We build handling equipment for steel fabricators and heavy machine shops. They need a heavy load transfer cart to carry dies, rolls and castings between bays where no rails can be laid. An operator walks beside it and steers by radio, or by a wired hand control where radio is barred. An emergency stop must be in reach on the cart as well as on the hand control.

The halls are dry but dusty, with oil and swarf on old concrete and short ramps between bays. A dead cart must be towable, and the service bay's crane must be able to lift it. Batteries are serviced in a narrow bay, with no crane over the deck.

| Need | Target or limit |
|---|---|
| Volume | 60 a year |
| Payload | 20 t, spread, its centre within 200 mm of the deck's middle |
| Laden speed on the level | 15 m/min |
| Supply and drive power | 48 V, to suit the bay's chargers; 7 kW in all |
| Ramps, laden | 3% |
| Usable deck | at least 1.8 by 1.8 m |
| Size over everything | at most 2.4 by 2.4 m, deck at most 0.9 m high |
| Turning | on the spot when laden, within a 4.5 m circle |
| Floor | 30 mm out of flat under the cart, all wheels staying down |
| Ground clearance | at least 40 mm |
| Laden travel on one charge | 4 h |
| Battery access | every cell reachable, using at most 0.75 m beside the cart |
| Empty mass | at most 4 t |
| Running at a wall | stops from full speed before it touches |
| Cost to build | at most €35,000 |

# The design

**1. What the loads ask**

I take 23.4 t gross: the payload plus 3.4 t, the heavier of my two estimates for the cart. With a rolling resistance of 0.02, a 3% ramp needs 230 kN × 0.05 = 11.5 kN. The worst wheel load comes with the payload 200 mm off the middle, so every part of the running gear is sized there.

**2. Two driven wheels that also steer**

Four steered drive modules would turn best, but they need four drives and four steering gears, which the cost aim rules out. I use two fixed drive wheels in front that steer by their difference in speed, and passive swivels behind. The price is scrubbing at the swivels (decision 5).

**3. Three points of support on a bad floor**

A rigid frame on four corners would leave one corner light on a floor 30 mm out of flat. The swivels therefore hang on a balance beam that rocks ±3° on an 80 mm pin. With both forks turned inward, their contacts are 1,190 mm apart, so 30 mm takes only 1.4°.

The cost is stability. With the forks forward, the side of the support triangle passes 270 mm from the deck's middle, against the 200 mm allowed. Two polyurethane buffers steady the frame.

On a flat floor the beam sees, at its pivot, about 72 kN × 0.815 m = 59 kN m with both forks swung outward. That gives about 115 N/mm² at the bored section, in S355.

**4. Wheels and drives**

- **Load.** On a flat floor a drive wheel bears up to 99 kN: 65 kN with the load central, plus 34 kN from the offset. On 400 by 280 mm this is 0.88 N/mm² of diameter times width. A floor 30 mm out of flat adds about 10 kN through the buffers.
- **Diameter.** The reducer reaches 148 mm below the axle. A 360 mm wheel would leave 32 mm of clearance; 400 mm leaves 52.
- **Torque.** The ramp needs 11.5 kN × 0.2 m / 2 = 1,150 N m a wheel. A 3.5 kW motor gives 22 N m × 125 × 0.94 = 2,580 N m, with a 4,300 N m peak set by the reducer. At 1,500 rpm the wheel turns at 12 rpm, or 15 m/min.
- **Layout.** Between the wheel bearings each side has about 430 mm to the centre line. A 300 mm reducer with a 435 mm motor in line won't fit, so the motor lies lengthwise on a helical-bevel reducer.
- **Bearings.** The shaft runs in two spherical roller bearings, which accept the misalignment of welded cheeks. The outer one locates; the inner one floats 2 mm each way. Half-round saddles carry the weight, not bolts.

**5. Twin swivel wheels**

One wide wheel would scrub across its whole width as it swivels. Two 300 by 140 mm wheels on each fork roll round each other instead. On a flat floor each bears up to 38 kN with both forks forward, or 0.9 N/mm², and about 41 kN while both forks swing to the same side. A floor 30 mm out of flat adds about 4 kN through the buffers. Their axle rocks ±4° on a trunnion, so the pair shares its load over a step of 196 mm × tan 4° = 14 mm.

I estimate 2,200 to 2,800 N m a drive wheel for a laden reversal. Scrubbing the swivels round from rest would take 3,500 to 6,200 N m, which the drive can't promise. The controller therefore leads into a turn by a curve that tightens over 2 m.

**6. Frame**

Sawn box sections under a 10 mm deck need no large tooling at 60 a year. The drive pedestals are welded to both sides of the 300 by 150 main beams, right over the wheels. The rear load enters at the middle of two 100 by 150 cross beams. With the forks forward, nearly all of its 153 kN falls on the front one: over 980 mm that gives 37 kN m and about 220 N/mm² in S355, without counting the deck.

Four 20 mm lugs serve for lifting and towing. Two of them sharing a 4 t lift see 20 kN each, or 33 N/mm² of bearing in the 30 mm hole.

**7. Batteries that roll out**

Lithium would be lighter, but mass isn't short and cost is. Twenty-four 2 V, 440 Ah lead-acid cells give 21 kWh. On a continuous 3% ramp the cart draws 11.5 kN × 0.25 m/s / 0.8 = 3.6 kW, so 80% of the charge lasts 4.7 h.

Cells under a deck hatch would need the crane. Two trays of twelve roll out sideways by 665 mm instead, which brings every cell clear of the deck. Long tails on the roller bars keep the drawn-out tray in its tracks.

**8. Stopping, controls and cables**

I estimate 40 to 48 mm to stop. Rubber contact edges 52 mm deep would have only 37 mm to give, so those at both ends are 110 mm deep and give 95. Two of 960 mm cover each skirt; two of 250 mm near the corners would leave 1.34 m open between them. Optical switches stop the cart 1 m short, before an edge is touched; nearer than that it creeps at 3 m/min. A pressed edge blocks only its own direction, so the cart can back off.

A key on the panel selects the radio or the wired hand control, which plugs in beside it. Emergency stops at the rear, on the left side and on the hand control in use drop the contactor and close both brakes through a two-channel relay. Pull handles release the brakes for towing.

The switchgear hangs behind the rear skirt. The main cables run along the centre line, clear of the swivels, and no wiring crosses a moving joint.

**Making**

- Frame, beam and forks: S235 and S355, sawn, laser-cut or flame-cut, then welded. The ring seats are milled after welding, because welding pulls them out of flat.
- Wheel cores and bearing housings: sand cast, then machined. Polyurethane treads are cast on the cores.
- Shafts and pins: 42CrMo4, turned and ground.
- Skirts and boxes: laser-cut sheet, folded where needed.
- Bought: motors, reducers, brakes, bearings, slewing rings, cells, switchgear and sensors.

**Assembly and service**

1. Weld the frame on the upturned deck and paint it.
2. Fit the swivels to the beam, pin the beam in, then screw on the cable tray.
3. Build each drive on the bench and lower it into its saddles. Seven bolts hold it.
4. Turn the cart over; fit the box, harnesses and panel.
5. Roll in the batteries, screw on the skirts with their contact edges, then test the stops and brakes; an unplugged edge blocks travel towards its end.

For service, a drive comes straight down with the cart raised on stands.

**Check against the brief**

| Target | Verdict |
|---|---|
| 60 a year | Met: nothing needs volume tooling |
| 20 t within 200 mm | Met for static stress where worked out, at most 220 of 355 N/mm², in the front cross beam; the lighter drive wheel keeps about 21 kN. Fatigue isn't shown: the life of the hanger welds must be worked out for the buyer's number of laden trips, and the tread maker must confirm 109 kN on a drive wheel and 45 kN on a swivel wheel, both with the floor 30 mm out |
| 15 m/min | Met, 15.1 |
| 48 V, 7 kW | Met, two motors of 3.5 kW |
| 3% ramp | Met for torque, 1,150 of 2,580 N m; grip on oily concrete to be tested, as the lighter wheel can need a friction of 0.27; **missed** where the floor is also 30 mm out, as 5.75 kN on 11 kN needs 0.52, more than oil leaves. Softer buffers must be worked out |
| Deck | Met, 2.0 by 2.1 m with 58 mm corner cuts |
| Size | Met, 2.22 by 2.11 m, deck at 0.80 m |
| Turning | Circle met at 3.9 m; laden start from rest **missed**, as it needs the 2 m lead-in. Will the buyer accept that, or pay for powered swivels? |
| Floor | Met laden where the 30 mm is spread across the cart, 1.4° of 3°; **missed** empty, as a drive wheel then bears only about 8 kN and the buffers take 10 off it, so the softer buffers must be sized for the empty cart too; **missed** at a sharp step of more than about 9 mm between twin wheels with the beam rocked that far. The trunnions must tilt further; the wheels' room beside the fork leg has to be worked out |
| Clearance | Met, 52 mm at the reducers before the treads compress |
| Dust, oil and swarf | Not shown: the motors are IP54, the wheel bearings sealed and the switchgear box gasketed, but the brakes stand open in the fans' air and need dust covers; tread wear on swarf is to be tested |
| 4 h | 4.7 h worked out; to be tested |
| Battery access | Met, 0.65 m |
| Empty mass | Met, 3.0 to 3.4 t estimated |
| Emergency stop in reach | **Missed** on the right side and at the front, which have none; met at the rear and left. Both need a stop button on the same relay. Each takes four pins, and the front sensors' plug has one free, so the plug and the cable runs have to be worked out |
| Towing and crane lift | To be tested; the slings need a spreader wider than the deck, as the lug holes lie 42 mm inside its edge |
| Stop before a wall | To be tested |
| €35,000 | Not costed; lead-acid cells, passive swivels and sawn sections serve it |

Weak spots:

- About 0.8 t set down alone at a rear corner can unload the far drive wheel, and more leans the deck. Pieces must be loaded from the middle outward, and hydraulic cylinders must lock the beam whenever the brakes close. They must let go slowly, in case a load lies too far out, and by hand for towing; their size has to be worked out.
- With the load at its worst place and the floor 30 mm out, the buffers take the lighter drive wheel down to about 11 kN, which limits its grip, and add as much to the heavier one.
- An object that the optical switch misses meets the contact edges, whose 95 mm of travel outlasts the stop. The outer 85 mm at each corner have no edge, though, and a tall object in the middle reaches the switch's nose after 40 mm, up to 8 mm before the cart stands.

The model that follows has none of the changes that are still open. It can't be released without the stop buttons, the beam lock, the brakes' dust covers, the softer buffers and trunnions that tilt further, nor before the life of the hanger welds is worked out, the tread maker has confirmed the wheel loads and the buyer has answered on turning.

design.py (build123d, millimetres) builds the pieces and their assembly, and ends with product, the parts list, where each made piece names the folder of its shop programs. Its other words: bodies: what moves as one, the first standing still; joins: how the copies of a body hold; joints: a tree, each at 0 in the pose drawn; stops: copies that meet at the end of a range; couples: gears, screws, belts and cables; rolls: how it runs on the floor; cables: drawn only; order: each copy with the way it comes from, and how far; show: about six seconds of the product at work; along: threaded on before the wire is fixed; bends: pressed aside as the other moves; carries: the load of its use; yearly: how many are made in a year; spec: the ratings, loads, sizes and flows of such a product; drives: what moves each axis; tools: tool points with their payload; unit: two parts of one bought reducer or screw; harnesses: wires and cables with their ends, holds and runs, cut to length. Part 1 of 5:

FILE: design.py
"""Trackless battery transfer cart, 20 t: two driven wheels in front, two twin-wheel swivels on a balance beam behind."""
from math import atan, cos, degrees, radians, sin, sqrt, tan

from build123d import *


SIDES = (-1, 1)  # right, left
MINIMUM = (Align.CENTER, Align.CENTER, Align.MIN)
PITCH = {3: 0.5, 4: 0.7, 5: 0.8, 6: 1, 8: 1.25, 10: 1.5, 12: 1.75, 16: 2, 20: 2.5}  # ISO 261
TAP_DRILL = {3: 2.5, 4: 3.3, 5: 4.2, 6: 5, 8: 6.8, 10: 8.5, 12: 10.2, 16: 14, 20: 17.5}
CLEAR = {3: 3.4, 4: 4.5, 5: 5.5, 6: 6.6, 8: 9, 10: 11, 12: 13.5, 16: 17.5, 20: 22}  # ISO 273
HEXAGON = {8: (13, 5.3), 10: (16, 6.4), 12: (18, 7.5), 16: (24, 10), 20: (30, 12.5)}  # ISO 4017: flats, height
FINE_PITCH, NUT_PITCH = 1.5, 2
LEAD_IN = 1
EDGE_BREAK = 0.4  # by 45 degrees, on the cut edges that a hand meets
POST_THREAD_DEPTH = 18  # of blind M8 holes

# Body
LENGTH, WIDTH, HEIGHT = 2000, 2100, 800
HALF_L, HALF_W = LENGTH / 2, WIDTH / 2
DECK_T = 10
GRID_H = 150
GRID_TOP = HEIGHT - DECK_T
GRID_LOW = GRID_TOP - GRID_H
GRID_MID = GRID_TOP - GRID_H / 2
CORNER, POST_REACH = 58, 78
POST_BEND_R = 12
POST_T = 5
SIDE_RUN, END_RUN = LENGTH - 2 * POST_REACH, WIDTH - 2 * POST_REACH

# Beam grid
CHANNEL_W, CHANNEL_T = 75, 9
MAIN_W, CROSS_W, TUBE_T, TUBE_R = 300, 100, 10, 15
CROSS_XS = (-840, -500, -70, 370, 830)
VENT_HOLE_D = 8  # lets the air out of a closed beam in welding
TRACK_Y = 640
MAIN_L = LENGTH - 2 * CHANNEL_W
CROSS_L = 2 * TRACK_Y - MAIN_W
OUTRIGGER_L = HALF_W - CHANNEL_W - TRACK_Y - MAIN_W / 2

# Lifting lugs
LUG_X, LUG_T, LUG_DROP, LUG_R, LUG_SET_BACK = 578, 20, 135, 30, 4
LUG_HOLE_D, LUG_HOLE = 30, (-38, -78)
LUG_W, LUG_FOOT, LUG_RISE = 170, 120, 150

# Skirts
SKIRT_LOW, SKIRT_T, SEAM = 160, 2.5, 1
SKIRT_H = GRID_LOW - SEAM - SKIRT_LOW
NOTCH_X, NOTCH_W, NOTCH_H, NOTCH_R = 583, 162, 115, 20
VENT_X, VENT_Z, VENT_EYE_D, VENT_SLOT = 570, 330, 55, 5
VENT_CAP = ((49, 80), (137, 80), (137, 41), (120, 31))  # outer edge of the cap's slot
VENT_BLOCK = (70, 31)
VENT_RING, VENT_RING_ENDS, VENT_BRIDGE = (67, 87), (0, 9), 6
VENT_RIM_R, VENT_RIM_ARCS = 114, ((-42, 13), (-87, -48))
LOW_SCREW_Z, TOP_SCREW_Z, CORNER_SCREW_Z = 175, 624, 610
SIDE_SCREW_XS, END_SCREW_YS = (22, 460, 907), (-957, -460, 460, 957)
SKIRT_HOLE_D = 7.5
RAIL, RAIL_T = 30, 6
FLAT_RAIL_H, FLAT_RAIL_T = 25, 12  # where the swivels sweep past
TAB_W, TAB_H, TAB_T = 30, 26, 6
HANG_Y, HANG_PIN_D, HANG_PIN_L, PIN_TAB_T = 700, 8, 24, 10  # the rear skirt hangs on two pins while its screws are out
WINDOW_W, WINDOW_H = 780, 90  # in the rear skirt
STATION_X, STATION_Z, STATION_WINDOW = 800, 560, 100  # the emergency stop in the left side
STATION_SIZE, STATION_SCREWS = (68, 68, 32), [(0, -42), (0, 42)]

# Contact edges and obstacle switches
EDGE_Y, EDGE_Z, EDGE_L, EDGE_H, EDGE_DEPTH, EDGE_NOSE_R, EDGE_CARRIER = 485, 228, 960, 34, 110, 9, 14  # two cover a skirt, 40 proud of all else
EDGE_SCREW_XS, EDGE_SOCKET_L, EDGE_HOLE_D = (-450, -150, 150, 450), 10, 16
FRONT_SOCKET_AT, REAR_SOCKET_AT = 310, 385  # from the edge's middle, outward; the rear one is clear of the swivel
SENSOR_Z, SENSOR_D, SENSOR_TIP_D, SENSOR_BASE_H, SENSOR_BARREL, SENSOR_L = 724, 84, 54, 14, 46, 70
SENSOR_SPIGOT_D, SENSOR_SPIGOT_L, SENSOR_WELL_D, SENSOR_FLOOR_T = 66, 12, 52, 4
SENSOR_HOLE_D, SENSOR_SCREWS, SENSOR_LOCK_R = 25, [(-19, 0), (19, 0)], 36  # the lead's plug comes out through base and channel
SENSOR_SOCKET_AT = SENSOR_BASE_H + SENSOR_SPIGOT_L + 1 - EDGE_SOCKET_L

# Wheels
WHEEL_D, TREAD_T, TREAD_R = 400, 25, 8
WHEEL_W, IDLER_W = 280, 140  # 99 and 38 kN with 20 t at its worst place, 0.9 N/mm2 on diameter by width
AXLE_Z, DRIVE_X = WHEEL_D / 2, 600
IDLER_D = 300
IDLER_Z = IDLER_D / 2
CROWN = 1  # eases the swivelling of the loaded wheel
RIM_D, IDLER_RIM_D = WHEEL_D - 2 * TREAD_T, IDLER_D - 2 * TREAD_T
DISH_D, DISH_FLOOR_D, IDLER_HUB_L = 220, 200, 100
RIM_BORE, HUB_D, HUB_L, WHEEL_WEB, WHEEL_FILLET, WHEEL_DRAFT = 306, 146, 190, 30, 12, 3
WEB_HOLE_R = 115
TOOLING_HOLE_D = 11  # plates are screwed to the mill's table through these

# Drive pedestals
CHEEK_T, CHEEK_W, CHEEK_FOOT_W, CHEEK_KNEE, CHEEK_TOP = 25, 360, 336, 180, 750
CHEEK_FACE = MAIN_W / 2 + CHEEK_T
TIE_T, TIE_H, TIE_INSET = 12, 240, 15
SADDLE_D, SADDLE_CAP_R, SADDLE_EAR_H, SADDLE_BOLT_X, SADDLE_THREAD_DEPTH = 180, 135, 40, 150, 25

# Wheelset: stations along the shaft from the middle of the wheel, outward
BEARING_D, BEARING_OD, BEARING_W, RACE_R, BEARING_AT = 80, 140, 33, 62, 146  # ISO 15 size 22216
NUT_AT = BEARING_AT + BEARING_W
SEAT_D, COLLAR_D, SEAL_SEAT_D, REDUCER_BORE = 90, 100, 75, 70
THREAD_END, RELIEF_D, RELIEF_W = NUT_AT + 18, 77, 4  # M80x2
REDUCER_Y, HOLLOW_L = 255, 300
SHOULDER_AT = REDUCER_Y + HOLLOW_L / 2 - TRACK_Y
REDUCER_SEAT_L = 255  # short of the hollow shaft's end, which leaves room for a forcing nut
SHAFT_TIP, REDUCER_KEY_AT = SHOULDER_AT - REDUCER_SEAT_L, SHOULDER_AT - REDUCER_SEAT_L / 2
TIP_THREAD_DEPTH = 42  # M20
WHEEL_KEY, WHEEL_KEY_DEPTH = (25, 14, 125), 9  # DIN 6885 A: width, height, length
REDUCER_KEY, REDUCER_KEY_DEPTH = (20, 12, 220), 7.5  # DIN 6885 A
KEY_TOP_PLAY = 0.4
HOUSING_FLANGE_D, HOUSING_FLANGE_T, HOUSING_FLAT, HOUSING_BARREL = 264, 20, 96, 47
HOUSING_BOLT_R, HOUSING_BOLT_ANGLES = 113, (15, 65, 115, 165)
HOUSING_SEAL, CAP_SEAL, SEAL_LIP = (100, 125, 12), (75, 100, 10), 3  # DIN 3760
CAP_D, CAP_T, CAP_BORE, CAP_SCREW_R, CAP_THREAD_DEPTH = 184, 15, 124, 80, 18
CAP_SPIGOT, CAP_RECESS, FLOAT = CHEEK_FACE + HOUSING_FLANGE_T - NUT_AT, 5, 2
END_PLATE_D, END_PLATE_T, END_SPIGOT = 90, 12, 12

# Geared motor: helical-bevel reducer of size 97, motor flange IEC FF215
RATIO, MOTOR_RPM = 125, 1500
REDUCER_W, REDUCER_NOSE_R, REDUCER_BACK, REDUCER_TOP, REDUCER_FACE = 260, 148, 277, 265, 145
HOLLOW_D, GEAR_D, INPUT_RISE, INPUT_D = 95, 260, 32, 50
FLANGE_D, FLANGE_T, FLANGE_BOLT_R, SPIGOT_D, SPIGOT_L = 250, 14, 107.5, 180, 4
MOTOR_D, MOTOR_L, MOTOR_SHAFT_D, MOTOR_SHAFT_L, TAIL_D = 176, 290, 28, 60, 25
PHASE_AT, PHASE_PITCH, PHASE_RISE = 120, 35, 125  # the motor's terminal posts
TERMINAL_BOX, TERMINAL_SEAT, TERMINAL_WALL, PHASE_GLAND_RISE = (110, 140, 46), 104, 6, 130
HALL_AT, HALL_RISE, RIB_R = 220, 112, 98
BRAKE_D, BRAKE_L, BRAKE_DISC_T, BRAKE_SCREW_R, BRAKE_PLUG_R, BRAKE_PLUG_ANGLE = 150, 55, 10, 66, 120, 45
YOKE_AT, YOKE_R, YOKE_T, YOKE_PIN_D, LEVER_W, LEVER_R, RELEASE = 37.5, 89, 8, 8, 10, 162, 8  # the brake's hand release
PULL_Y, PULL_STROKE, PULL_NECK_D, PULL_NECK_L, PULL_GUIDE_L, PULL_HOLE_D = 330, LEVER_R * sin(radians(RELEASE)), 16, 16, 60, 12
FAN_AT, FAN_R, COWL_AT, COWL_L, COWL_T, COWL_R, COWL_WALL = 352, 89, 250, 140, 4, 99, 2
ENCODER_D, ENCODER_L, ENCODER_BORE, ENCODER_SCREW_R, ENCODER_PLUG_R = 58, 35, 12, 36, 22
ENCODER_HUB_D, ENCODER_COLLAR = 20, 9
ARM_T, ARM_RING_R, ARM_EYE_R, ARM_HOLE_D = 20, 132, 52, 130
ARM_EYE = (CROSS_XS[4] - DRIVE_X, 360)  # from the wheel's axis
ARM_BUSH_D, ARM_BUSH_L = 60, 36
BRACKET_T, BRACKET_W, BRACKET_R = 25, 70, 35

# Balance beam
BEAM_X, PIVOT_Z, ROCK = -670, 480, 3  # as far back as the swivels' sweep allows
BEAM_TOP, BEAM_W, BEAM_HALF, WEB_T, LID_T, LID_W = 595, 150, 840, 20, 12, 174
BELLY_Z, BELLY_FLAT, BELLY_SLOPE, BELLY_REACH, BELLY_INSET, BELLY_BEND_R = 365, 130, 9, 520, 12, 40
PIN_D, BOSS_D, BOSS_L, BUSH_OD, BUSH_L, THRUST_D, THRUST_T = 80, 140, 178, 95, 70, 115, 5
HANGER_T, HANGER_W, HANGER_R, HANGER_GAP = 25, 520, 90, 190
HANGER_FACE = HANGER_GAP / 2 + HANGER_T
PIN_ENDS = (-HANGER_FACE - 5, HANGER_FACE + 26)
NIPPLE_D, NIPPLE_DEPTH, GREASE_CROSS_D, GREASE_AT = 16, 14, 6, 10  # M16x1.5
KEEPER_W, KEEPER_H, KEEPER_T, KEEPER_BITE, KEEPER_PITCH, KEEPER_BOLT_Z = 140, 55, 12, 10, 90, 62
STOP_T, STOP_W, STOP_L = 15, 40, 160
STOP_EDGE_Y = ((GRID_LOW - STOP_T - PIVOT_Z) * cos(radians(ROCK)) - (BEAM_TOP - PIVOT_Z)) / sin(radians(ROCK))
BUFFER_Y, BUFFER_D, BUFFER_H, BUFFER_PRELOAD, BUFFER_STUD_L = 410, 125, 125, 3, 25
BUFFER_SEAT_W, BUFFER_SEAT_T, BUFFER_SEAT_Z = 130, 25, BEAM_TOP + BUFFER_H - BUFFER_PRELOAD
ACCESS_D = 30  # for a ring bolt and its key

# Swivels: the axle rocks on a trunnion, so the twin wheels share the load, 30 kN each with 20 t in the deck's middle and 38 with it 200 aft
SWIVEL_Y, TRAIL = 705, 110
SWIVEL_POSE = (211, 211)
SLEW_OD, SLEW_RACE_D, SLEW_ID, SLEW_H, SLEW_STEP, SLEW_Z = 340, 250, 160, 56, 6, 380
SLEW_OUTER_R, SLEW_INNER_R, SLEW_BOLTS, SLEW_SINK = 152, 98, 8, 17
PAD, PAD_T, PAD_HOLE_D, RECESS = 370, 40, 250, 3
PAD_LOW = SLEW_Z + SLEW_H - RECESS
FORK_T, FORK_XS, FORK_W, FORK_HOLE_D, FORK_LAND, LEG_T = 40, (-230, 145), 290, 80, 22, 30
FORK_LOW = SLEW_Z + RECESS - FORK_T
LEG_FOOT_XS, LEG_FOOT_Z = (-110, 120), 35  # from the axle
TWIN_AT = (LEG_T + IDLER_W) / 2 + 13  # a wheel on each side of the leg, with room to rock
AXLE_D, TAPER_OD, TAPER_W, TAPER_RACE_DS, TAPER_AT, HUB_SHOULDER_D = 55, 90, 23, (74, 86), 12, 82  # ISO 355 size 32011
AXLE_BOSS_D, AXLE_BOSS_L, AXLE_FLATS, AXLE_THREAD_L, AXLE_RELIEF_D = 95, 84, 75, 14, 52  # M55x2
TRUNNION_D, TRUNNION_BUSH_OD, TRUNNION_BUSH_L, TRUNNION_FLANGE_D, TRUNNION_FLANGE_T = 40, 44, 26, 53, 2  # ISO 3547
TILT, TRUNNION_L, TRUNNION_W, TRUNNION_ZS, TRUNNION_ROOF = 4, 140, 80, (-35, 65), 40  # the yoke; 4 degrees are a step of 14 between the twins
TRUNNION_GAP = AXLE_FLATS + 2 * TRUNNION_FLANGE_T + 1
AXLE_STOP_L = 12  # the sloping faces at the ends of the axle's boss
AXLE_STOP = [(z, TRUNNION_ROOF / cos(radians(TILT)) - z * tan(radians(TILT))) for z in (AXLE_BOSS_L / 2 - AXLE_STOP_L, AXLE_BOSS_L / 2)]
TRUNNION_SCREW_X, TRUNNION_THREAD_DEPTH = (TRUNNION_L + TRUNNION_GAP) / 4, 13
HUB_SEAL, HUB_CAP_DEPTH = (70, 90, 10), 10  # DIN 3760

# Battery: two trays of twelve cells, which roll out sideways
COLUMNS, ROWS = 4, 3
CELL_L, CELL_W, CELL_H, CELL_GAP, CELL_POST, CELL_POST_H = 158, 141, 380, 1, 49.5, 8
CELL_CHAIN = [(column, row if column % 2 else ROWS - 1 - row) for column in range(COLUMNS) for row in range(ROWS)]  # in series, both poles outboard
LINK_EYE_D, LINK_H, LINK_T, POLE_HEAD_D, POLE_SCREW_L, FUSED_LINK = 32, 12, 3, 22, 20, 5  # a fuse is the middle link
ROW_PITCH, COLUMN_PITCH = CELL_L + CELL_GAP, CELL_W + CELL_GAP
TRAY_T, TRAY_END_T, TRAY_H, TRAY_LOW, TRAY_OUT_Y = 4, 6, 410, 193, 945
TRAY_W, TRAY_L = COLUMNS * COLUMN_PITCH + 4 + 2 * TRAY_T, ROWS * ROW_PITCH + 2
TRAY_Y, TRAY_IN_Y, TRAY_FACE_Y = TRAY_OUT_Y - TRAY_L / 2, TRAY_OUT_Y - TRAY_L, TRAY_OUT_Y + TRAY_END_T
TRAY_LID_T, TONGUE_W, LID_SLOT = 4, 160, (80, 6)
PULL_EYE_W, PULL_EYE_T, PULL_EYE_REACH, PULL_EYE_D, PULL_EYE_Z = 80, 12, 40, 40, 540
ROLLER_D, ROLLER_W, ROLLER_STUD_D, ROLLER_STUD_L, ROLLER_SHANK_L = 32, 14, 12, 25, 12  # ISO 7063 size KR32
ROLLER_Z, ROLLER_YS = 540, (40, 325, 520, 715, 910)  # the first two are on the bar's tail, and bear the drawn-out tray with 4.2 kN at most
ROLLER_BAR_T, ROLLER_BAR_H, TAIL_Y = 30, 40, 15
TRACK_W, TRACK_H, TRACK_RAMP, TRACK_PLAY = 15, 25, (40, 4), 1
CRADLE_T, CRADLE_BEND_R, CRADLE_WINDOW, CRADLE_WINDOW_AT = 6, 8, (340, 130), (690, 375)
CRADLE_INSIDE = TRAY_W / 2 + ROLLER_BAR_T + 2 * TRACK_PLAY + TRACK_W
CRADLE_W, CRADLE_H, CRADLE_L = 2 * (CRADLE_INSIDE + CRADLE_T), GRID_LOW - SKIRT_LOW, HALF_W - SKIRT_T - FLAT_RAIL_T - TRAY_IN_Y
EAR_W, EAR_H, EAR_Z, EAR_BLOCK_T = 43, 50, 335, 12
EAR_X = CRADLE_INSIDE - EAR_W / 2
TRAY_TRAVEL = 665  # at the stop all cells and both eyes stand outside the deck
OUT_STOP_Y, OUT_STOP_Z, WELD_NUT_H, TRAY_STOP = 955, 596, 13, (40, 50, 15)
TRAY_STOP_Y = OUT_STOP_Y - 16 / 2 - TRAY_TRAVEL - TRAY_STOP[0] / 2
SOCKET_X, SOCKET_Z, SOCKET_SIZE, SOCKET_SCREW_PITCH, PLUG_NOTCH_H = -250, 430, (80, 54, 25), 28.6, 100  # SB175
LEAD_TIE_YS, LEAD_TIE_Z = (540, 660, 780), 468
POST_Z = TRAY_LOW + TRAY_T + CELL_H + CELL_POST_H
GROMMET_XS, GROMMET_Z, GROMMET_D = (-1.5 * COLUMN_PITCH, -COLUMN_PITCH), POST_Z + 5, 18

# Electrical box behind the rear skirt: places are (y, z)
BOX_X, BOX_Z, BOX_W, BOX_H, BOX_DEPTH, BOX_T = -800, 396, 850, 360, 175, 2
BOX_LIP, BOX_FLANGE_T, PANEL_T, GASKET_T, GASKET_GAP = 22, 5, 3, 3, 2  # the foam is squeezed by a third
BOX_MOUTH_X = BOX_X - BOX_DEPTH - BOX_FLANGE_T
BOX_HANGER_W, BOX_HANGER_T, BOX_HANGER_TOP, BOX_HANGER_TOE, BOX_BOLT_Y, BOX_BOLT_ZS = 30, 15, 705, 10, 400, (250, 545)
HATCH_W, HATCH_H, HATCH_Z, COVER_LAP = 800, 230, 355, 20  # the service opening: fuses, safety relays and all that the panel's leads go to lie behind it
PLATE_W, PLATE_H, PLATE_T, PLATE_Z = 770, 275, 10, 428
PLATE_X = BOX_X - BOX_T - PLATE_T
PLATE_SCREWS = [(-375, 300), (-355, 550), (160, 305), (185, 555), (355, 550)]
EAR_T, TERMINAL_H = 4, 58  # the units' feet, and their power posts above the plate
CONTROLLER_Y, CONTROLLER_Z = 75, 405
PHASE_Z, MINUS_Z, PLUS_Z, SIGNAL_Z, SIGNAL_PITCH = 348, 388, 423, 462, 50
BAR_W, BAR_T, MINUS_POST_Y, PLUS_POST_Y = 24, 3, 165, -345
CONTACTOR_IN_Y, CONTACTOR_POSTS, FUSE_Z, FUSE_POSTS, FUSE_T = -225, 40, 320, 62, 2
UNITS = {  # place, case (wide, high, deep), screw places
    "Traction controller": ((CONTROLLER_Y, CONTROLLER_Z), (104, 155, 50), [(u, v) for u in (-60, 60) for v in (-65, 65)]),
    "Contactor": ((CONTACTOR_IN_Y + CONTACTOR_POSTS / 2, PLUS_Z), (70, 90, 50), [(0, -53), (0, 53)]),
    "Fuse holder": ((CONTACTOR_IN_Y - FUSE_POSTS / 2, FUSE_Z), (96, 36, 44), [(-56, 0), (56, 0)]),
    "Control fuse": ((-145, 305), (50, 20, 35), [(-33, 0), (33, 0)]),
    "Radio receiver": ((-260, 528), (120, 55, 45), [(-68, 0), (68, 0)]),
    "Safety relay": ((-320, 438), (84, 55, 45), [(-50, 0), (50, 0)]),
    "Edge relay": ((-320, 378), (84, 55, 45), [(-50, 0), (50, 0)]),
    "Converter": ((210, 490), (70, 74, 32), [(0, -45), (0, 45)]),
    "PLC": ((315, 482), (100, 80, 50), [(0, -48), (0, 48)]),
}
BOARD_AT, BOARD_SIZE, BOARD_T, BOARD_HOLES, BOARD_LIFT = (288, 358), (180, 126), 1.6, (84, 114), 10
BOARD_HOLE_D = 3.2
BOARD_PLUGS = {  # headers: place on the board, nets from pin 1 on
    "J1": ((70, 44), ["+48V", "GND"]),
    "J2": ((45, 44), ["+48V", "GND", "+24V_IN", "GND"]),
    "J3": ((-25, 22), ["RESET_OUT", "RESET1", "COIL", "GND", "+48V", "GND", "HORN", "GND", "+24V", "CHARGING"]),
    "J4": ((-25, 44), ["+24V", "GND", "CANH", "CANL", "SAFE1", "RUN", "SELECT", "AHEAD", "BEHIND", "HORN", "CHARGING", "GO_AHEAD", "GO_BACK", None]),
    "J5": ((18, 44), ["+24V", "GND", "CANH", "CANL", "RADIO_A", "LOOP_A", "RADIO_B", "LOOP_B"]),
    "J6": ((15, 22), ["GO_AHEAD", "GO_BACK", "+48V", "CANH", "CANL", None]),
    "J7": ((42, 22), ["GO_AHEAD", "GO_BACK", "+48V", "CANH", "CANL", None]),
    "J8": ((68, 22), ["COIL", "GND", "RESET1", "RESET"]),
    "J9": ((62, -44), ["+24V", "GND", "AHEAD", "FRONT1", "FRONT2", "FRONT3", "FRONT4", "FRONT3", "FRONT4", "FRONT5", "FRONT6", "STOP_A1", "STOP_A2", "STOP_B1", "STOP_B2", None]),
    "J10": ((-62, 44), ["+24V", "GND", "BEHIND", "REAR1", "REAR2", "REAR3", "REAR4", "REAR3", "REAR4", "REAR5", "REAR6", None]),
    "J11": ((-50, 0), ["TEST_A", "STOP_A1", "TEST_B", "STOP_B1", "STOP_A2", "RADIO_A", "PENDANT_A", "STOP_B2", "RADIO_B", "PENDANT_B", "+24V", "SELECT",
                       "PENDANT_A", "LOOP_A", "PENDANT_B", "LOOP_B"]),
    "J12": ((20, 0), ["+24V", "GND", "TEST_A", "LOOP_A", "TEST_B", "LOOP_B", "RESET_OUT", "RESET", "+24V", "SAFE1", "+24V", "SAFE2"]),
    "J13": ((62, 0), ["+24V", "GND", "FRONT1", "FRONT2", "REAR1", "REAR2", "SAFE2", "GO_AHEAD", "SAFE2", "GO_BACK"]),
}
MICRO_FIT_PLUGS = ("J8", "J9", "J10", "J13")  # the rest are Mini-Fit; only J6 and J7 share series and pin count, and they share their pin-out
PANEL_Z, BUTTON_HOLE_D, BUTTON_D, BUTTON_BACK = 530, 22.5, 22, 40  # IEC 60947-5-1
BUTTONS = {"Emergency stop": 285, "Sounder lamp": 195, "Voltmeter": 115, "Green lamp": 55, "Reset button": 0, "Key selector": -55, "Pendant socket": -115, "Aerial": -362}
FLANGED = {"Charging socket": -195, "Isolator": -295}
FLANGED_W, FLANGED_D, FLANGED_BACK, FLANGED_POSTS, FLANGED_SCREWS = 72, 56, 44, 30, [(-28, -28), (28, 28)]
PANEL_MOUNT_YS, PANEL_MOUNT_Z = (325, 240, 150, 28, -85), 497
LACING_X, LACING_Z, ROD_D, LACING_THREAD_DEPTH = -912, 482, 10, 12
GLAND_Z, TOP_GLAND = 252, (-907, 385)
GLANDS = {40: (46, 25), 32: (36, 20), 25: (29, 13), 20: (24, 10.4), 16: (20, 8.9)}  # thread: flats, bore as tightened; EN 62444
LANES = {  # gland's thread and y, y on the cable tray, ties there
    "right signals": (25, -150, -100, 6), "right motor": (32, -90, -62, 7), "battery": (40, -30, -16, 2),
    "front": (25, 30, 24, 7), "left motor": (32, 90, 62, 7), "left signals": (25, 150, 100, 6),
}

# Cable tray along the middle. It ends behind the reducers and leaves their way down free; a thin spine takes the front cables on.
DUCT_W, DUCT_H, DUCT_T, DUCT_XS, DUCT_SCREW_YS = 250, 32, 2, (BOX_X + 2, 70), (-82, 82)
DUCT_LOW = SKIRT_LOW + RAIL
BEARER_SCREW_AT = 17
DUCT_SCREW_XS = (BOX_X + BEARER_SCREW_AT, -CRADLE_W / 2 - BEARER_SCREW_AT)
SPINE, SPINE_T, SPINE_R, SPINE_XS, SPINE_TIES = 20, 2, 3, (-CRADLE_W / 2, HALF_L - SKIRT_T - RAIL_T), 7
SPINE_Y, SPINE_Z = LANES["front"][2], DUCT_LOW - RAIL_T - SPINE / 2
FIRST_TIE_X, TIE_PITCH, TIE_SLOT, TIE_BRIDGE = -660, 115, (16, 5), 10
TRIM_W, TRIM_H, TRIM_XS = 6, 10, (-560, DUCT_XS[1])  # on the edges that cables cross
RISER = (HALF_L - 20, 150)  # the rod that takes the front cables up
RAIL_MOUNT_YS, MOUNT_H = (-620, -260, 260, 620), 7
CHANNEL_MOUNT_X, FRONT_MOUNT_YS, REAR_MOUNT_YS = HALF_L - 45, (320, 590, 860), (-770, -450, -120, 220, 540, 770)


def at(origin, z=(0, 0, 1), x=None):
    """The place of a piece whose own z and x point these ways."""
    return Plane(origin, x_dir=x or ((0, z[0], 0) if z[0] else (-z[1], 0, 0) if z[1] else (1, 0, 0)), z_dir=z).location


def polar(radius, angle):
    return radius * cos(radians(angle)), radius * sin(radians(angle))


def bolt_circle(radius, count):
    return [polar(radius, (k + 0.5) * 360 / count) for k in range(count)]


def screw_frame(width, height, across):
    """Screws in a row along top and bottom, and one in the middle of each side."""
    return [(width * (k / (across - 1) - 0.5), side * height / 2) for side in SIDES for k in range(across)] + [(side * width / 2, 0) for side in SIDES]


def stepped(start, steps, lead=LEAD_IN, bore=False):
    """(radius, z) along diameters that follow one another as (diameter, z of its end), with a lead-in on each open edge."""
    way, points = -1 if bore else 1, []
    for k, (d, end) in enumerate(steps):
        first = k == 0 or way * (d - steps[k - 1][0]) > 4 * lead
        last = k == len(steps) - 1 or way * (d - steps[k + 1][0]) > 4 * lead
        points += [(d / 2 - way * lead, start), (d / 2, start + lead)] if first else [(d / 2, start)]
        points += [(d / 2, end - lead), (d / 2 - way * lead, end)] if last else [(d / 2, end)]
        start = end
    return points


def half_section(outside, inside=None):
    """The face that a round piece is revolved from."""
    inside = inside or [(0, outside[0][1]), (0, outside[-1][1])]
    with BuildSketch(Plane.XZ) as section:
        Polygon(*outside, *inside[::-1], align=None)
    return section.sketch


def folded_section(corners, t, r, plane=Plane.XZ):
    """The section of a folded sheet that lies to the left of a line through the corners."""
    line = [Vector(*corner) for corner in corners]
    ways = [(b - a).normalized() for a, b in zip(line, line[1:])]
    lefts = [Vector(-way.Y, way.X) for way in ways]
    other = [p + (a + b) * (t / (1 + a.dot(b))) for p, a, b in zip(line, lefts[:1] + lefts, lefts + lefts[-1:])]
    with BuildSketch(plane) as section:
        Polygon(*line, *other[::-1], align=None)
        for k in range(1, len(line) - 1):
            radii = (r + t, r) if ways[k - 1].cross(ways[k]).Z > 0 else (r, r + t)
            for corner, radius in zip((line[k], other[k]), radii):
                fillet(section.vertices().sort_by_distance(corner)[0], radius)
    return section.sketch


def on_box(y, z, middle=BOX_Z):
    """A place in the box as the fitter sees it, from behind the cart."""
    return -y, z - middle


# Hole patterns and turned outlines
HOUSING_BOLTS = [polar(HOUSING_BOLT_R, angle) for angle in HOUSING_BOLT_ANGLES]
WEB_HOLES = bolt_circle(WEB_HOLE_R, 6)
PAD_TOOLING = [(x, y) for x in (-155, 155) for y in (-155, 155)]
FORK_TOOLING = [(x, y) for x in (-140, 115) for y in (-110, 110)]
CAP_SCREWS = bolt_circle(CAP_SCREW_R, 4)
FLANGE_BOLTS = bolt_circle(FLANGE_BOLT_R, 4)
ARM_BOLTS = bolt_circle(FLANGE_BOLT_R, 8)  # M16 in the reducer's face flanges
BRAKE_SCREWS = [polar(BRAKE_SCREW_R, angle) for angle in (30, 150, 270)]
OUTER_RING_BOLTS, INNER_RING_BOLTS = [polar(SLEW_OUTER_R, k * 360 / SLEW_BOLTS) for k in range(SLEW_BOLTS)], bolt_circle(SLEW_INNER_R, SLEW_BOLTS)
KEEPER_BOLTS = [(side * KEEPER_PITCH / 2, KEEPER_BOLT_Z) for side in SIDES]
SIDE_RAIL_HOLES = [side * x for side in SIDES for x in SIDE_SCREW_XS]
SOCKET_SCREWS = [(SOCKET_X + side * SOCKET_SCREW_PITCH / 2, SOCKET_Z - TRAY_LOW) for side in SIDES]
DUCT_SCREWS = [(y, x) for y in DUCT_SCREW_YS for x in DUCT_SCREW_XS]
PANEL_SCREWS = screw_frame(BOX_W + BOX_LIP, BOX_H + BOX_LIP, 6)
COVER_SCREWS = screw_frame(HATCH_W + COVER_LAP, HATCH_H + COVER_LAP, 5)
BOARD_SCREWS = [(u * BOARD_HOLES[0], v * BOARD_HOLES[1] / 2) for u in (-1, 0, 1) for v in SIDES]
UNIT_PLACES = {name: [(-y, z), (y, z)] if name == "Traction controller" else [(y, z)] for name, ((y, z), _, _) in UNITS.items()}
UNIT_SCREWS = [(y - u, z + v) for name in UNITS for y, z in UNIT_PLACES[name] for u, v in UNITS[name][2]]
STAND_OFFS = [(MINUS_POST_Y, MINUS_Z), (PLUS_POST_Y, FUSE_Z)]
BOARD_POSTS = [(BOARD_AT[0] - u, BOARD_AT[1] + v) for u, v in BOARD_SCREWS]

WHEEL_FIT, BEARING_FIT, REDUCER_FIT = SEAT_D + 0.08, BEARING_D + 0.02, REDUCER_BORE - 0.02  # s6, m6, h6
SHAFT_STEPS = [(REDUCER_FIT, SHOULDER_AT), (SEAL_SEAT_D, -THREAD_END), (BEARING_D, -NUT_AT - RELIEF_W / 2), (RELIEF_D, RELIEF_W / 2 - NUT_AT),
               (BEARING_FIT, -BEARING_AT), (COLLAR_D, -HUB_L / 2), (WHEEL_FIT, HUB_L / 2 - 2), (BEARING_FIT, NUT_AT - RELIEF_W / 2),
               (RELIEF_D, NUT_AT + RELIEF_W / 2), (BEARING_D, THREAD_END)]
AXLE_FIT, TRUNNION_FIT, PIN_FIT, HUB_FIT = AXLE_D - 0.02, TRUNNION_D - 0.04, PIN_D - 0.04, TAPER_OD - 0.03  # g6, f7, f7, N7
AXLE_SHOULDER, AXLE_NUT_AT = TWIN_AT - TAPER_AT - TAPER_W, TWIN_AT + TAPER_AT + TAPER_W
AXLE_STEPS = [(AXLE_BOSS_D, AXLE_BOSS_L / 2), (HUB_SEAL[0], AXLE_SHOULDER), (AXLE_FIT, AXLE_NUT_AT - RELIEF_W + 1), (AXLE_RELIEF_D, AXLE_NUT_AT + 1),
              (AXLE_D, AXLE_NUT_AT + AXLE_THREAD_L)]
SEAT_PLAY, KEEPER_SLOT, PIN_TAB_BORE = 0.2, KEEPER_T + 1, HANG_PIN_D - 0.02
ROLLER_SEAT_D, ROLLER_SEAT_L = ROLLER_STUD_D + 0.02, ROLLER_SHANK_L + 1  # H7 on h7
HANGER_BORE, BUSH_BORE = PIN_D + 0.25, PIN_D + 0.3  # room for what welding draws; the bush closes by 0.08 as it is pressed in
BUSH_OUTSIDE = stepped(-BUSH_L, [(BUSH_OD + 0.09, 0), (THRUST_D, THRUST_T)])
BUSH_INSIDE = stepped(-BUSH_L, [(BUSH_BORE, THRUST_T)], bore=True)
HOUSING_OUTSIDE = stepped(-HOUSING_BARREL, [(SADDLE_D - 0.06, 0), (HOUSING_FLANGE_D, HOUSING_FLANGE_T)])
HOUSING_INSIDE = stepped(-HOUSING_BARREL, [(COLLAR_D + 12, SEAL_LIP - HOUSING_BARREL), (HOUSING_SEAL[1], BEARING_AT - CHEEK_FACE - FLOAT), (BEARING_OD + 0.02, HOUSING_FLANGE_T)], bore=True)
BLIND_CAP_OUTSIDE = stepped(-CAP_SPIGOT, [(BEARING_OD - 0.1, 0), (CAP_D, CAP_T)])
BLIND_CAP_INSIDE = [(CAP_BORE / 2 + LEAD_IN, -CAP_SPIGOT), (CAP_BORE / 2, LEAD_IN - CAP_SPIGOT), (CAP_BORE / 2, CAP_RECESS), (0, CAP_RECESS), (0, CAP_T)]
SEAL_CAP_OUTSIDE = stepped(FLOAT - CAP_SPIGOT, [(BEARING_OD - 0.1, 0), (CAP_D, CAP_T)])
CAP_SEAL_AT, CAP_LIP_D = CAP_T - SEAL_LIP - CAP_SEAL[2], SEAL_SEAT_D + 9
SEAL_CAP_INSIDE = stepped(FLOAT - CAP_SPIGOT, [(CAP_BORE, CAP_SEAL_AT), (CAP_SEAL[1], CAP_T - SEAL_LIP), (CAP_LIP_D, CAP_T)], bore=True)[:-2] + [(CAP_LIP_D / 2, CAP_T)]
RINGS = {  # outside, bore, length
    "Shaft sleeve": (COLLAR_D, BEARING_D + 0.1, BEARING_AT - HUB_L / 2),
    "Pivot boss": (BOSS_D, BUSH_OD, BOSS_L),
}
POST_HALF = CORNER * sin(radians(45))
POST_WING = (POST_REACH - CORNER) * sin(radians(45))
POST_FOLD = [(-POST_HALF - POST_WING, POST_WING), (-POST_HALF, 0), (POST_HALF, 0), (POST_HALF + POST_WING, POST_WING)]
POST_EDGES = [(0, 1, 0), (-1, 0, 1), (1, 0, 1)]  # the ways that its open cut faces look: foot and both wings
CRADLE_ENDS = [(0, side, 0) for side in SIDES]
DUCT_EDGES = [(0, -1, 0), (0, 1, 0), (0, 0, 1)]  # both ends, and the rims
BELLY_RISE = (BELLY_REACH - BELLY_FLAT) * tan(radians(BELLY_SLOPE))
BELLY_FOLD = [(-BELLY_REACH, BELLY_RISE), (-BELLY_FLAT, 0), (BELLY_FLAT, 0), (BELLY_REACH, BELLY_RISE)]


def u_fold(width, height):
    return [(-width / 2, height), (-width / 2, 0), (width / 2, 0), (width / 2, height)]


def skirt_holes(spots):
    """(along, z) of a skirt's screws: the low row, then the top one, which drops at the corner posts."""
    return [(u, LOW_SCREW_Z) for u in spots] + [(u, CORNER_SCREW_Z if abs(u) == max(spots) else TOP_SCREW_Z) for u in spots]


def is_opening(wire):
    """Smaller holes lie under a screw head or a contact edge."""
    return wire.bounding_box().diagonal > 2 * EDGE_HOLE_D


def open_edges(sheet):
    """The edges of a flat sheet's faces along its outline, vents and windows."""
    return sheet.faces().filter_by(Axis.Z).wires().filter_by(is_opening).edges()


def end_faces(part, *ways):
    """The flat faces that lie furthest out in each of these directions."""
    return ShapeList(face for way in ways for face in part.faces().filter_by(Axis((0, 0, 0), way)).group_by(Axis((0, 0, 0), way))[-1])


# The welded frame

def make_deck_plate():
    with BuildPart() as deck:
        with BuildSketch() as plan:
            Rectangle(LENGTH, WIDTH)
            chamfer(plan.vertices(), CORNER)
            fillet(plan.vertices(), POST_BEND_R + POST_T)
        extrude(amount=DECK_T)
        chamfer(deck.edges().group_by(Axis.Z)[-1], EDGE_BREAK)
    return deck.part


def edge_channel(length):
    with BuildPart() as channel:
        with BuildSketch(Plane.YZ):
            Rectangle(GRID_H, CHANNEL_W, align=(Align.CENTER, Align.MIN))
            with Locations((0, CHANNEL_T)):
                Rectangle(GRID_H - 2 * CHANNEL_T, CHANNEL_W, align=(Align.CENTER, Align.MIN), mode=Mode.SUBTRACT)
        extrude(amount=length / 2, both=True)
    return channel.part


def make_side_channel():
    return edge_channel(SIDE_RUN)


def make_front_channel():
    with BuildPart() as channel:
        add(edge_channel(END_RUN))
        with Locations((0, SENSOR_Z - GRID_MID)):
            Hole(SENSOR_HOLE_D / 2)
            with Locations(*SENSOR_SCREWS):
                Hole(4 / 2)  # M4
    return channel.part


def make_rear_channel():
    with BuildPart() as channel:
        add(make_front_channel())
        with GridLocations(2 * PULL_Y, 0, 2, 1):
            Hole(PULL_NECK_D / 2)  # M16x1.5, for the brake release pulls
    return channel.part


def box_beam(width, length):
    with BuildPart() as beam:
        with BuildSketch(Plane.YZ):
            RectangleRounded(width, GRID_H, TUBE_R)
            RectangleRounded(width - 2 * TUBE_T, GRID_H - 2 * TUBE_T, TUBE_R - TUBE_T, mode=Mode.SUBTRACT)
        extrude(amount=length / 2, both=True)
    return beam.part


def make_main_beam():
    return box_beam(MAIN_W, MAIN_L)


def make_cross_beam():
    """Its holes guide the brake release cables, and let the air out in welding."""
    with BuildPart() as beam:
        add(box_beam(CROSS_W, CROSS_L))
        with Locations(*[at((side * PULL_Y, 0, 0), (0, 1, 0)) for side in SIDES]):
            Hole(PULL_HOLE_D / 2)
    return beam.part


def make_outrigger():
    with BuildPart() as beam:
        add(box_beam(CROSS_W, OUTRIGGER_L))
        with Locations((0, 0, -GRID_H / 2)):
            Hole(VENT_HOLE_D / 2, 2 * TUBE_T)
    return beam.part


def make_corner_post():
    with BuildPart() as post:
        extrude(folded_section(POST_FOLD, POST_T, POST_BEND_R), amount=(GRID_TOP - SKIRT_LOW) / 2, both=True)
        chamfer(end_faces(post, *POST_EDGES).edges(), EDGE_BREAK)
    return post.part


def make_lifting_lug():
    """Hangs under the edge channel and rises behind it to the deck."""
    heel = LUG_SET_BACK - CHANNEL_W
    with BuildPart() as lug:
        with BuildSketch() as plate:
            Polygon((0, -LUG_DROP), (0, 0), (heel, 0), (heel, LUG_RISE), (-LUG_W, LUG_RISE), (-LUG_W, 0), (-LUG_FOOT, -LUG_DROP), align=None)
            fillet(plate.vertices().group_by(Axis.Y)[0], LUG_R)
            with Locations(LUG_HOLE):
                Circle(LUG_HOLE_D / 2, mode=Mode.SUBTRACT)
        extrude(amount=LUG_T)
    return lug.part


def cheek_outline(saddle_d):
    top = CHEEK_TOP - AXLE_Z
    with BuildSketch() as plate:
        Polygon((CHEEK_FOOT_W / 2, 0), (CHEEK_W / 2, CHEEK_KNEE), (CHEEK_W / 2, top), (-CHEEK_W / 2, top),
                (-CHEEK_W / 2, CHEEK_KNEE), (-CHEEK_FOOT_W / 2, 0), align=None)
        Circle(saddle_d / 2, mode=Mode.SUBTRACT)
    return plate.sketch


SADDLE_BOLTS = [at((side * SADDLE_BOLT_X, 0, CHEEK_T / 2), (0, -1, 0)) for side in SIDES]


def make_pedestal_cheek():
    """Its saddle bears on the bearing housing, so that the bolts carry none of the weight. The outer cheek uses the M16 holes, the inner one the M12."""
    with BuildPart() as cheek:
        extrude(cheek_outline(SADDLE_D), amount=CHEEK_T)
        with Locations(*HOUSING_BOLTS):
            Hole(16 / 2)  # M16
        with Locations(*SADDLE_BOLTS):
            Hole(12 / 2, SADDLE_THREAD_DEPTH)  # M12
            Hole(TAP_DRILL[12] / 2, SADDLE_THREAD_DEPTH + 3 * PITCH[12])
    return cheek.part


def saddle_cap_outline(saddle_d):
    with BuildSketch() as plate:
        Circle(SADDLE_CAP_R)
        Rectangle(CHEEK_FOOT_W, SADDLE_CAP_R, align=(Align.CENTER, Align.MAX), mode=Mode.SUBTRACT)
        Rectangle(CHEEK_FOOT_W, SADDLE_EAR_H, align=(Align.CENTER, Align.MIN))
        Circle(saddle_d / 2, mode=Mode.SUBTRACT)
    return plate.sketch


def make_saddle_cap():
    """Stays on the inner housing, whose bolts the reducer covers, and is bolted to the cheek from below."""
    with BuildPart() as cap:
        extrude(saddle_cap_outline(SADDLE_D), amount=CHEEK_T)
        chamfer(open_edges(cap), EDGE_BREAK)
        with Locations(*HOUSING_BOLTS):
            Hole(16 / 2)  # M16
        with Locations(*SADDLE_BOLTS):
            Hole(CLEAR[12] / 2)
    return cap.part


def make_pedestal_tie():
    with BuildPart() as tie:
        Box(MAIN_W, TIE_H, TIE_T, align=MINIMUM)
    return tie.part


def hanger_outline(bore):
    low, top = GRID_LOW - PIVOT_Z, CHEEK_TOP - PIVOT_Z
    x, y = polar(HANGER_R, -45)
    with BuildSketch() as plate:
        with BuildLine():
            Polyline((x, y), (HANGER_W / 2, low), (HANGER_W / 2, top), (-HANGER_W / 2, top), (-HANGER_W / 2, low), (-x, y))
            ThreePointArc((-x, y), (0, -HANGER_R), (x, y))
        make_face()
        Circle(bore / 2, mode=Mode.SUBTRACT)
    return plate.sketch


def make_pivot_hanger():
    with BuildPart() as hanger:
        extrude(hanger_outline(HANGER_BORE), amount=HANGER_T)
        with Locations(*KEEPER_BOLTS):
            Hole(12 / 2)  # M12
    return hanger.part


def make_stop_block():
    with BuildPart() as block:
        Box(STOP_L, STOP_W, STOP_T, align=MINIMUM)
    return block.part


def make_buffer_seat():
    with BuildPart() as seat:
        Box(CROSS_XS[1] - CROSS_XS[0] - CROSS_W, BUFFER_SEAT_W, BUFFER_SEAT_T, align=MINIMUM)
        Hole(16 / 2)  # M16
    return seat.part


def make_torque_bracket():
    with BuildPart() as bracket:
        with BuildSketch():
            Rectangle(BRACKET_W, GRID_LOW - AXLE_Z - ARM_EYE[1], align=(Align.CENTER, Align.MIN))
            Circle(BRACKET_R)
        extrude(amount=BRACKET_T)
        Hole(20 / 2)  # M20
    return bracket.part


def angle_rail(length, screws=(), tray_screws=()):
    """Its y leg hangs down and takes the skirt's screws; its z leg lies on top and carries the cable tray."""
    with BuildPart() as bar:
        with BuildSketch(Plane.YZ):
            Polygon((0, 0), (RAIL, 0), (RAIL, RAIL_T), (RAIL_T, RAIL_T), (RAIL_T, RAIL), (0, RAIL), align=None)
        extrude(amount=length / 2, both=True)
        with Locations(*[Pos(x, DUCT_LOW - LOW_SCREW_Z) for x in screws], *[at((x, 0, BEARER_SCREW_AT), (0, 1, 0)) for x in tray_screws]):
            Hole(6 / 2)  # M6
    return bar.part


def flat_rail(length, screws):
    with BuildPart() as bar:
        Box(length, FLAT_RAIL_H, FLAT_RAIL_T)
        with Locations(*[(x, LOW_SCREW_Z - SKIRT_LOW - FLAT_RAIL_H / 2) for x in screws]):
            Hole(6 / 2)  # M6
    return bar.part


def make_side_rail():
    return flat_rail(SIDE_RUN, SIDE_RAIL_HOLES)


def make_rear_rail():
    return flat_rail(END_RUN, END_SCREW_YS)


def make_front_rail():
    return angle_rail(END_RUN, END_SCREW_YS)


def make_tray_bearer():
    return angle_rail(2 * BOX_BOLT_Y - BOX_HANGER_T, tray_screws=DUCT_SCREW_YS)

def make_middle_bearer():
    """Laps the rear walls of both battery cradles."""
    return angle_rail(2 * (TRAY_IN_Y + 2 * RAIL), tray_screws=DUCT_SCREW_YS)


def make_cable_spine():
    with BuildPart() as spine:
        with BuildSketch(Plane.YZ):
            RectangleRounded(SPINE, SPINE, SPINE_R)
            RectangleRounded(SPINE - 2 * SPINE_T, SPINE - 2 * SPINE_T, SPINE_R - SPINE_T, mode=Mode.SUBTRACT)
        extrude(amount=SPINE_XS[1] - SPINE_XS[0])
    return spine.part


def box_hanger_outline():
    """Laps the front of the last cross beam, and tapers where the swivel sweeps past; x is measured from the box's back."""
    lap, foot = CROSS_XS[0] + CROSS_W / 2 - BOX_X, DUCT_LOW - RAIL / 2
    with BuildSketch() as plate:
        Polygon((0, foot), (BOX_HANGER_TOE, foot), (BOX_HANGER_W, BOX_Z - BOX_H / 2), (BOX_HANGER_W, BOX_HANGER_TOP), (lap, BOX_HANGER_TOP),
                (lap, GRID_LOW), (0, GRID_LOW - lap), align=None)
    return plate.sketch


def make_box_hanger():
    with BuildPart() as hanger:
        extrude(box_hanger_outline(), amount=BOX_HANGER_T)
        with Locations(*[at((0, z, BOX_HANGER_T / 2), (-1, 0, 0)) for z in BOX_BOLT_ZS]):
            Hole(8 / 2, POST_THREAD_DEPTH)  # M8
            Hole(TAP_DRILL[8] / 2, POST_THREAD_DEPTH + 3 * PITCH[8])
    return hanger.part


def tab(t, hole_d):
    with BuildPart() as plate:
        with Locations((0, GRID_LOW - TOP_SCREW_Z - TAB_H / 2)):
            Box(TAB_W, TAB_H, t, align=MINIMUM)
        Hole(hole_d / 2)
    return plate.part


def make_skirt_tab():
    return tab(TAB_T, 6)  # M6


def make_pin_tab():
    return tab(PIN_TAB_T, PIN_TAB_BORE)


def make_station_bracket():
    with BuildPart() as bracket:
        with BuildSketch() as plate:
            with Locations((0, GRID_LOW - STATION_Z)):
                Rectangle(STATION_WINDOW, GRID_LOW - STATION_Z + STATION_WINDOW / 2 + 10, align=(Align.CENTER, Align.MAX))
            fillet(plate.vertices().group_by(Axis.Y)[0], NOTCH_R / 2)
        extrude(amount=TAB_T)
        with Locations(*STATION_SCREWS):
            Hole(5 / 2)  # M5
    return bracket.part


def make_cable_riser():
    with BuildPart() as rod:
        Cylinder(ROD_D / 2, GRID_LOW - DUCT_LOW, align=MINIMUM)
    return rod.part


def cradle_cutouts():
    """In each wall, as (y, z) of the left cradle: a window, the notch for the battery plug, tie slots and the out-stop's hole."""
    with BuildSketch() as cutouts:
        with Locations(CRADLE_WINDOW_AT):
            RectangleRounded(*CRADLE_WINDOW, LUG_R)
        with Locations((TRAY_OUT_Y - EAR_BLOCK_T, SOCKET_Z)):
            RectangleRounded(CRADLE_L, PLUG_NOTCH_H, NOTCH_R, align=(Align.MIN, Align.CENTER))
        with Locations(*[(y, LEAD_TIE_Z) for y in LEAD_TIE_YS]):
            with GridLocations(0, TIE_BRIDGE + CRADLE_T, 1, 2):
                SlotOverall(TIE_SLOT[0], CRADLE_T)
        with Locations((OUT_STOP_Y, OUT_STOP_Z)):
            Circle(CLEAR[16] / 2)
    return cutouts.sketch


def make_battery_cradle():
    """Its y runs outward from the tray's inner end."""
    with BuildPart() as cradle:
        extrude(folded_section(u_fold(CRADLE_W, CRADLE_H), CRADLE_T, CRADLE_BEND_R), amount=CRADLE_L, dir=(0, 1, 0))
        with BuildSketch(Plane.YZ):
            add(Pos(-TRAY_IN_Y, -SKIRT_LOW) * cradle_cutouts())
        extrude(amount=CRADLE_W, both=True, mode=Mode.SUBTRACT)
        chamfer(end_faces(cradle, *CRADLE_ENDS).edges(), EDGE_BREAK)
    return cradle.part


def make_tray_track():
    """The rollers run on its edge at y = 0; a shallow ramp at each end takes them on under load."""
    ramp, drop = TRACK_RAMP
    with BuildPart() as track:
        with BuildSketch():
            Polygon((0, -TRACK_H), (CRADLE_L / 2, -TRACK_H), (CRADLE_L / 2, -drop), (CRADLE_L / 2 - ramp, 0), (0, 0), align=None)
            mirror(about=Plane.YZ)
        extrude(amount=TRACK_W)
    return track.part


def make_cradle_block():
    with BuildPart() as block:
        Box(EAR_W, EAR_H, EAR_BLOCK_T, align=MINIMUM)
        Hole(10 / 2)  # M10
    return block.part


# Skirts

def vent_pattern():
    """Arc slots round an eye, under the outline of a cap; bridges hold the middle."""
    (x0, top), (x1, _), (_, knee), (x2, foot) = VENT_CAP
    with BuildSketch() as vent:
        Circle(VENT_RING[1])
        Circle(VENT_RING[0], mode=Mode.SUBTRACT)
        inner, outer = (Vector(*polar(r, angle)) for r, angle in zip(VENT_RING, VENT_RING_ENDS))
        Polygon((VENT_BRIDGE / 2, -x1), (x1, -x1), outer * 2 - inner, inner * 2 - outer, (VENT_BRIDGE / 2, 0), align=None, mode=Mode.INTERSECT)
        Polygon((x0, top), (x0, top - VENT_SLOT), (x1 - VENT_SLOT, top - VENT_SLOT), (x1 - VENT_SLOT, knee + VENT_SLOT / 2),
                (x2 - VENT_SLOT / 2, foot + VENT_SLOT), (x2, foot), (x1, knee), (x1, top), align=None)
        for start, end in VENT_RIM_ARCS:
            SlotArc(Edge.make_circle(VENT_RIM_R, start_angle=start, end_angle=end), VENT_SLOT)
        mirror(about=Plane.YZ)
        Circle(VENT_EYE_D / 2)
        with Locations((0, top)):
            Rectangle(*VENT_BLOCK, align=(Align.CENTER, Align.MAX))
    return vent.sketch


def make_side_skirt():
    """Half a side, from the middle seam to the corner post; turned over for the other half."""
    with BuildPart() as skirt:
        with BuildSketch():
            with Locations((SEAM / 2, 0)):
                Rectangle(SIDE_RUN / 2 - 1.5 * SEAM, SKIRT_H, align=Align.MIN)
            with Locations((NOTCH_X, SKIRT_H)):
                RectangleRounded(NOTCH_W, 2 * NOTCH_H, NOTCH_R, mode=Mode.SUBTRACT)
            add(Pos(VENT_X, VENT_Z - SKIRT_LOW) * vent_pattern(), mode=Mode.SUBTRACT)
            with Locations(*[(x, z - SKIRT_LOW) for x, z in skirt_holes(SIDE_SCREW_XS)]):
                Circle(SKIRT_HOLE_D / 2, mode=Mode.SUBTRACT)
        extrude(amount=SKIRT_T)
        chamfer(open_edges(skirt), EDGE_BREAK)
    return skirt.part


def make_station_skirt():
    """The left front half, with a window for the emergency stop"""
    with BuildPart() as skirt:
        add(make_side_skirt())
        with BuildSketch():
            with Locations((STATION_X, STATION_Z - SKIRT_LOW)):
                RectangleRounded(STATION_WINDOW, STATION_WINDOW, NOTCH_R / 2)
        extrude(amount=SKIRT_T, mode=Mode.SUBTRACT)
        chamfer(skirt.edges(Select.LAST).filter_by(Plane.XY), EDGE_BREAK)
    return skirt.part


def end_skirt(socket_y):
    with BuildPart() as skirt:
        with BuildSketch():
            Rectangle(END_RUN - 2 * SEAM, SKIRT_H, align=(Align.CENTER, Align.MIN))
            with Locations(*[(y, z - SKIRT_LOW) for y, z in skirt_holes(END_SCREW_YS)]):
                Circle(SKIRT_HOLE_D / 2, mode=Mode.SUBTRACT)
            with Locations(*[(side * socket_y, EDGE_Z - SKIRT_LOW) for side in SIDES]):
                Circle(EDGE_HOLE_D / 2, mode=Mode.SUBTRACT)
            with Locations(*[(side * (EDGE_Y + x), EDGE_Z - SKIRT_LOW) for side in SIDES for x in EDGE_SCREW_XS]):
                Circle(CLEAR[6] / 2, mode=Mode.SUBTRACT)
        extrude(amount=SKIRT_T)
        chamfer(open_edges(skirt), EDGE_BREAK)
    return skirt.part


def make_front_skirt():
    return end_skirt(EDGE_Y + FRONT_SOCKET_AT)


def make_rear_skirt():
    with BuildPart() as skirt:
        add(end_skirt(EDGE_Y + REAR_SOCKET_AT))
        with BuildSketch():
            with Locations((0, PANEL_Z - SKIRT_LOW)):
                RectangleRounded(WINDOW_W, WINDOW_H, NOTCH_R / 2)
        extrude(amount=SKIRT_T, mode=Mode.SUBTRACT)
        chamfer(skirt.edges(Select.LAST).filter_by(Plane.XY), EDGE_BREAK)
        with BuildSketch():
            with Locations(*[(side * HANG_Y, TOP_SCREW_Z - SKIRT_LOW) for side in SIDES]):
                SlotOverall(HANG_PIN_D + 4, HANG_PIN_D + 0.6)
        extrude(amount=SKIRT_T, mode=Mode.SUBTRACT)
    return skirt.part
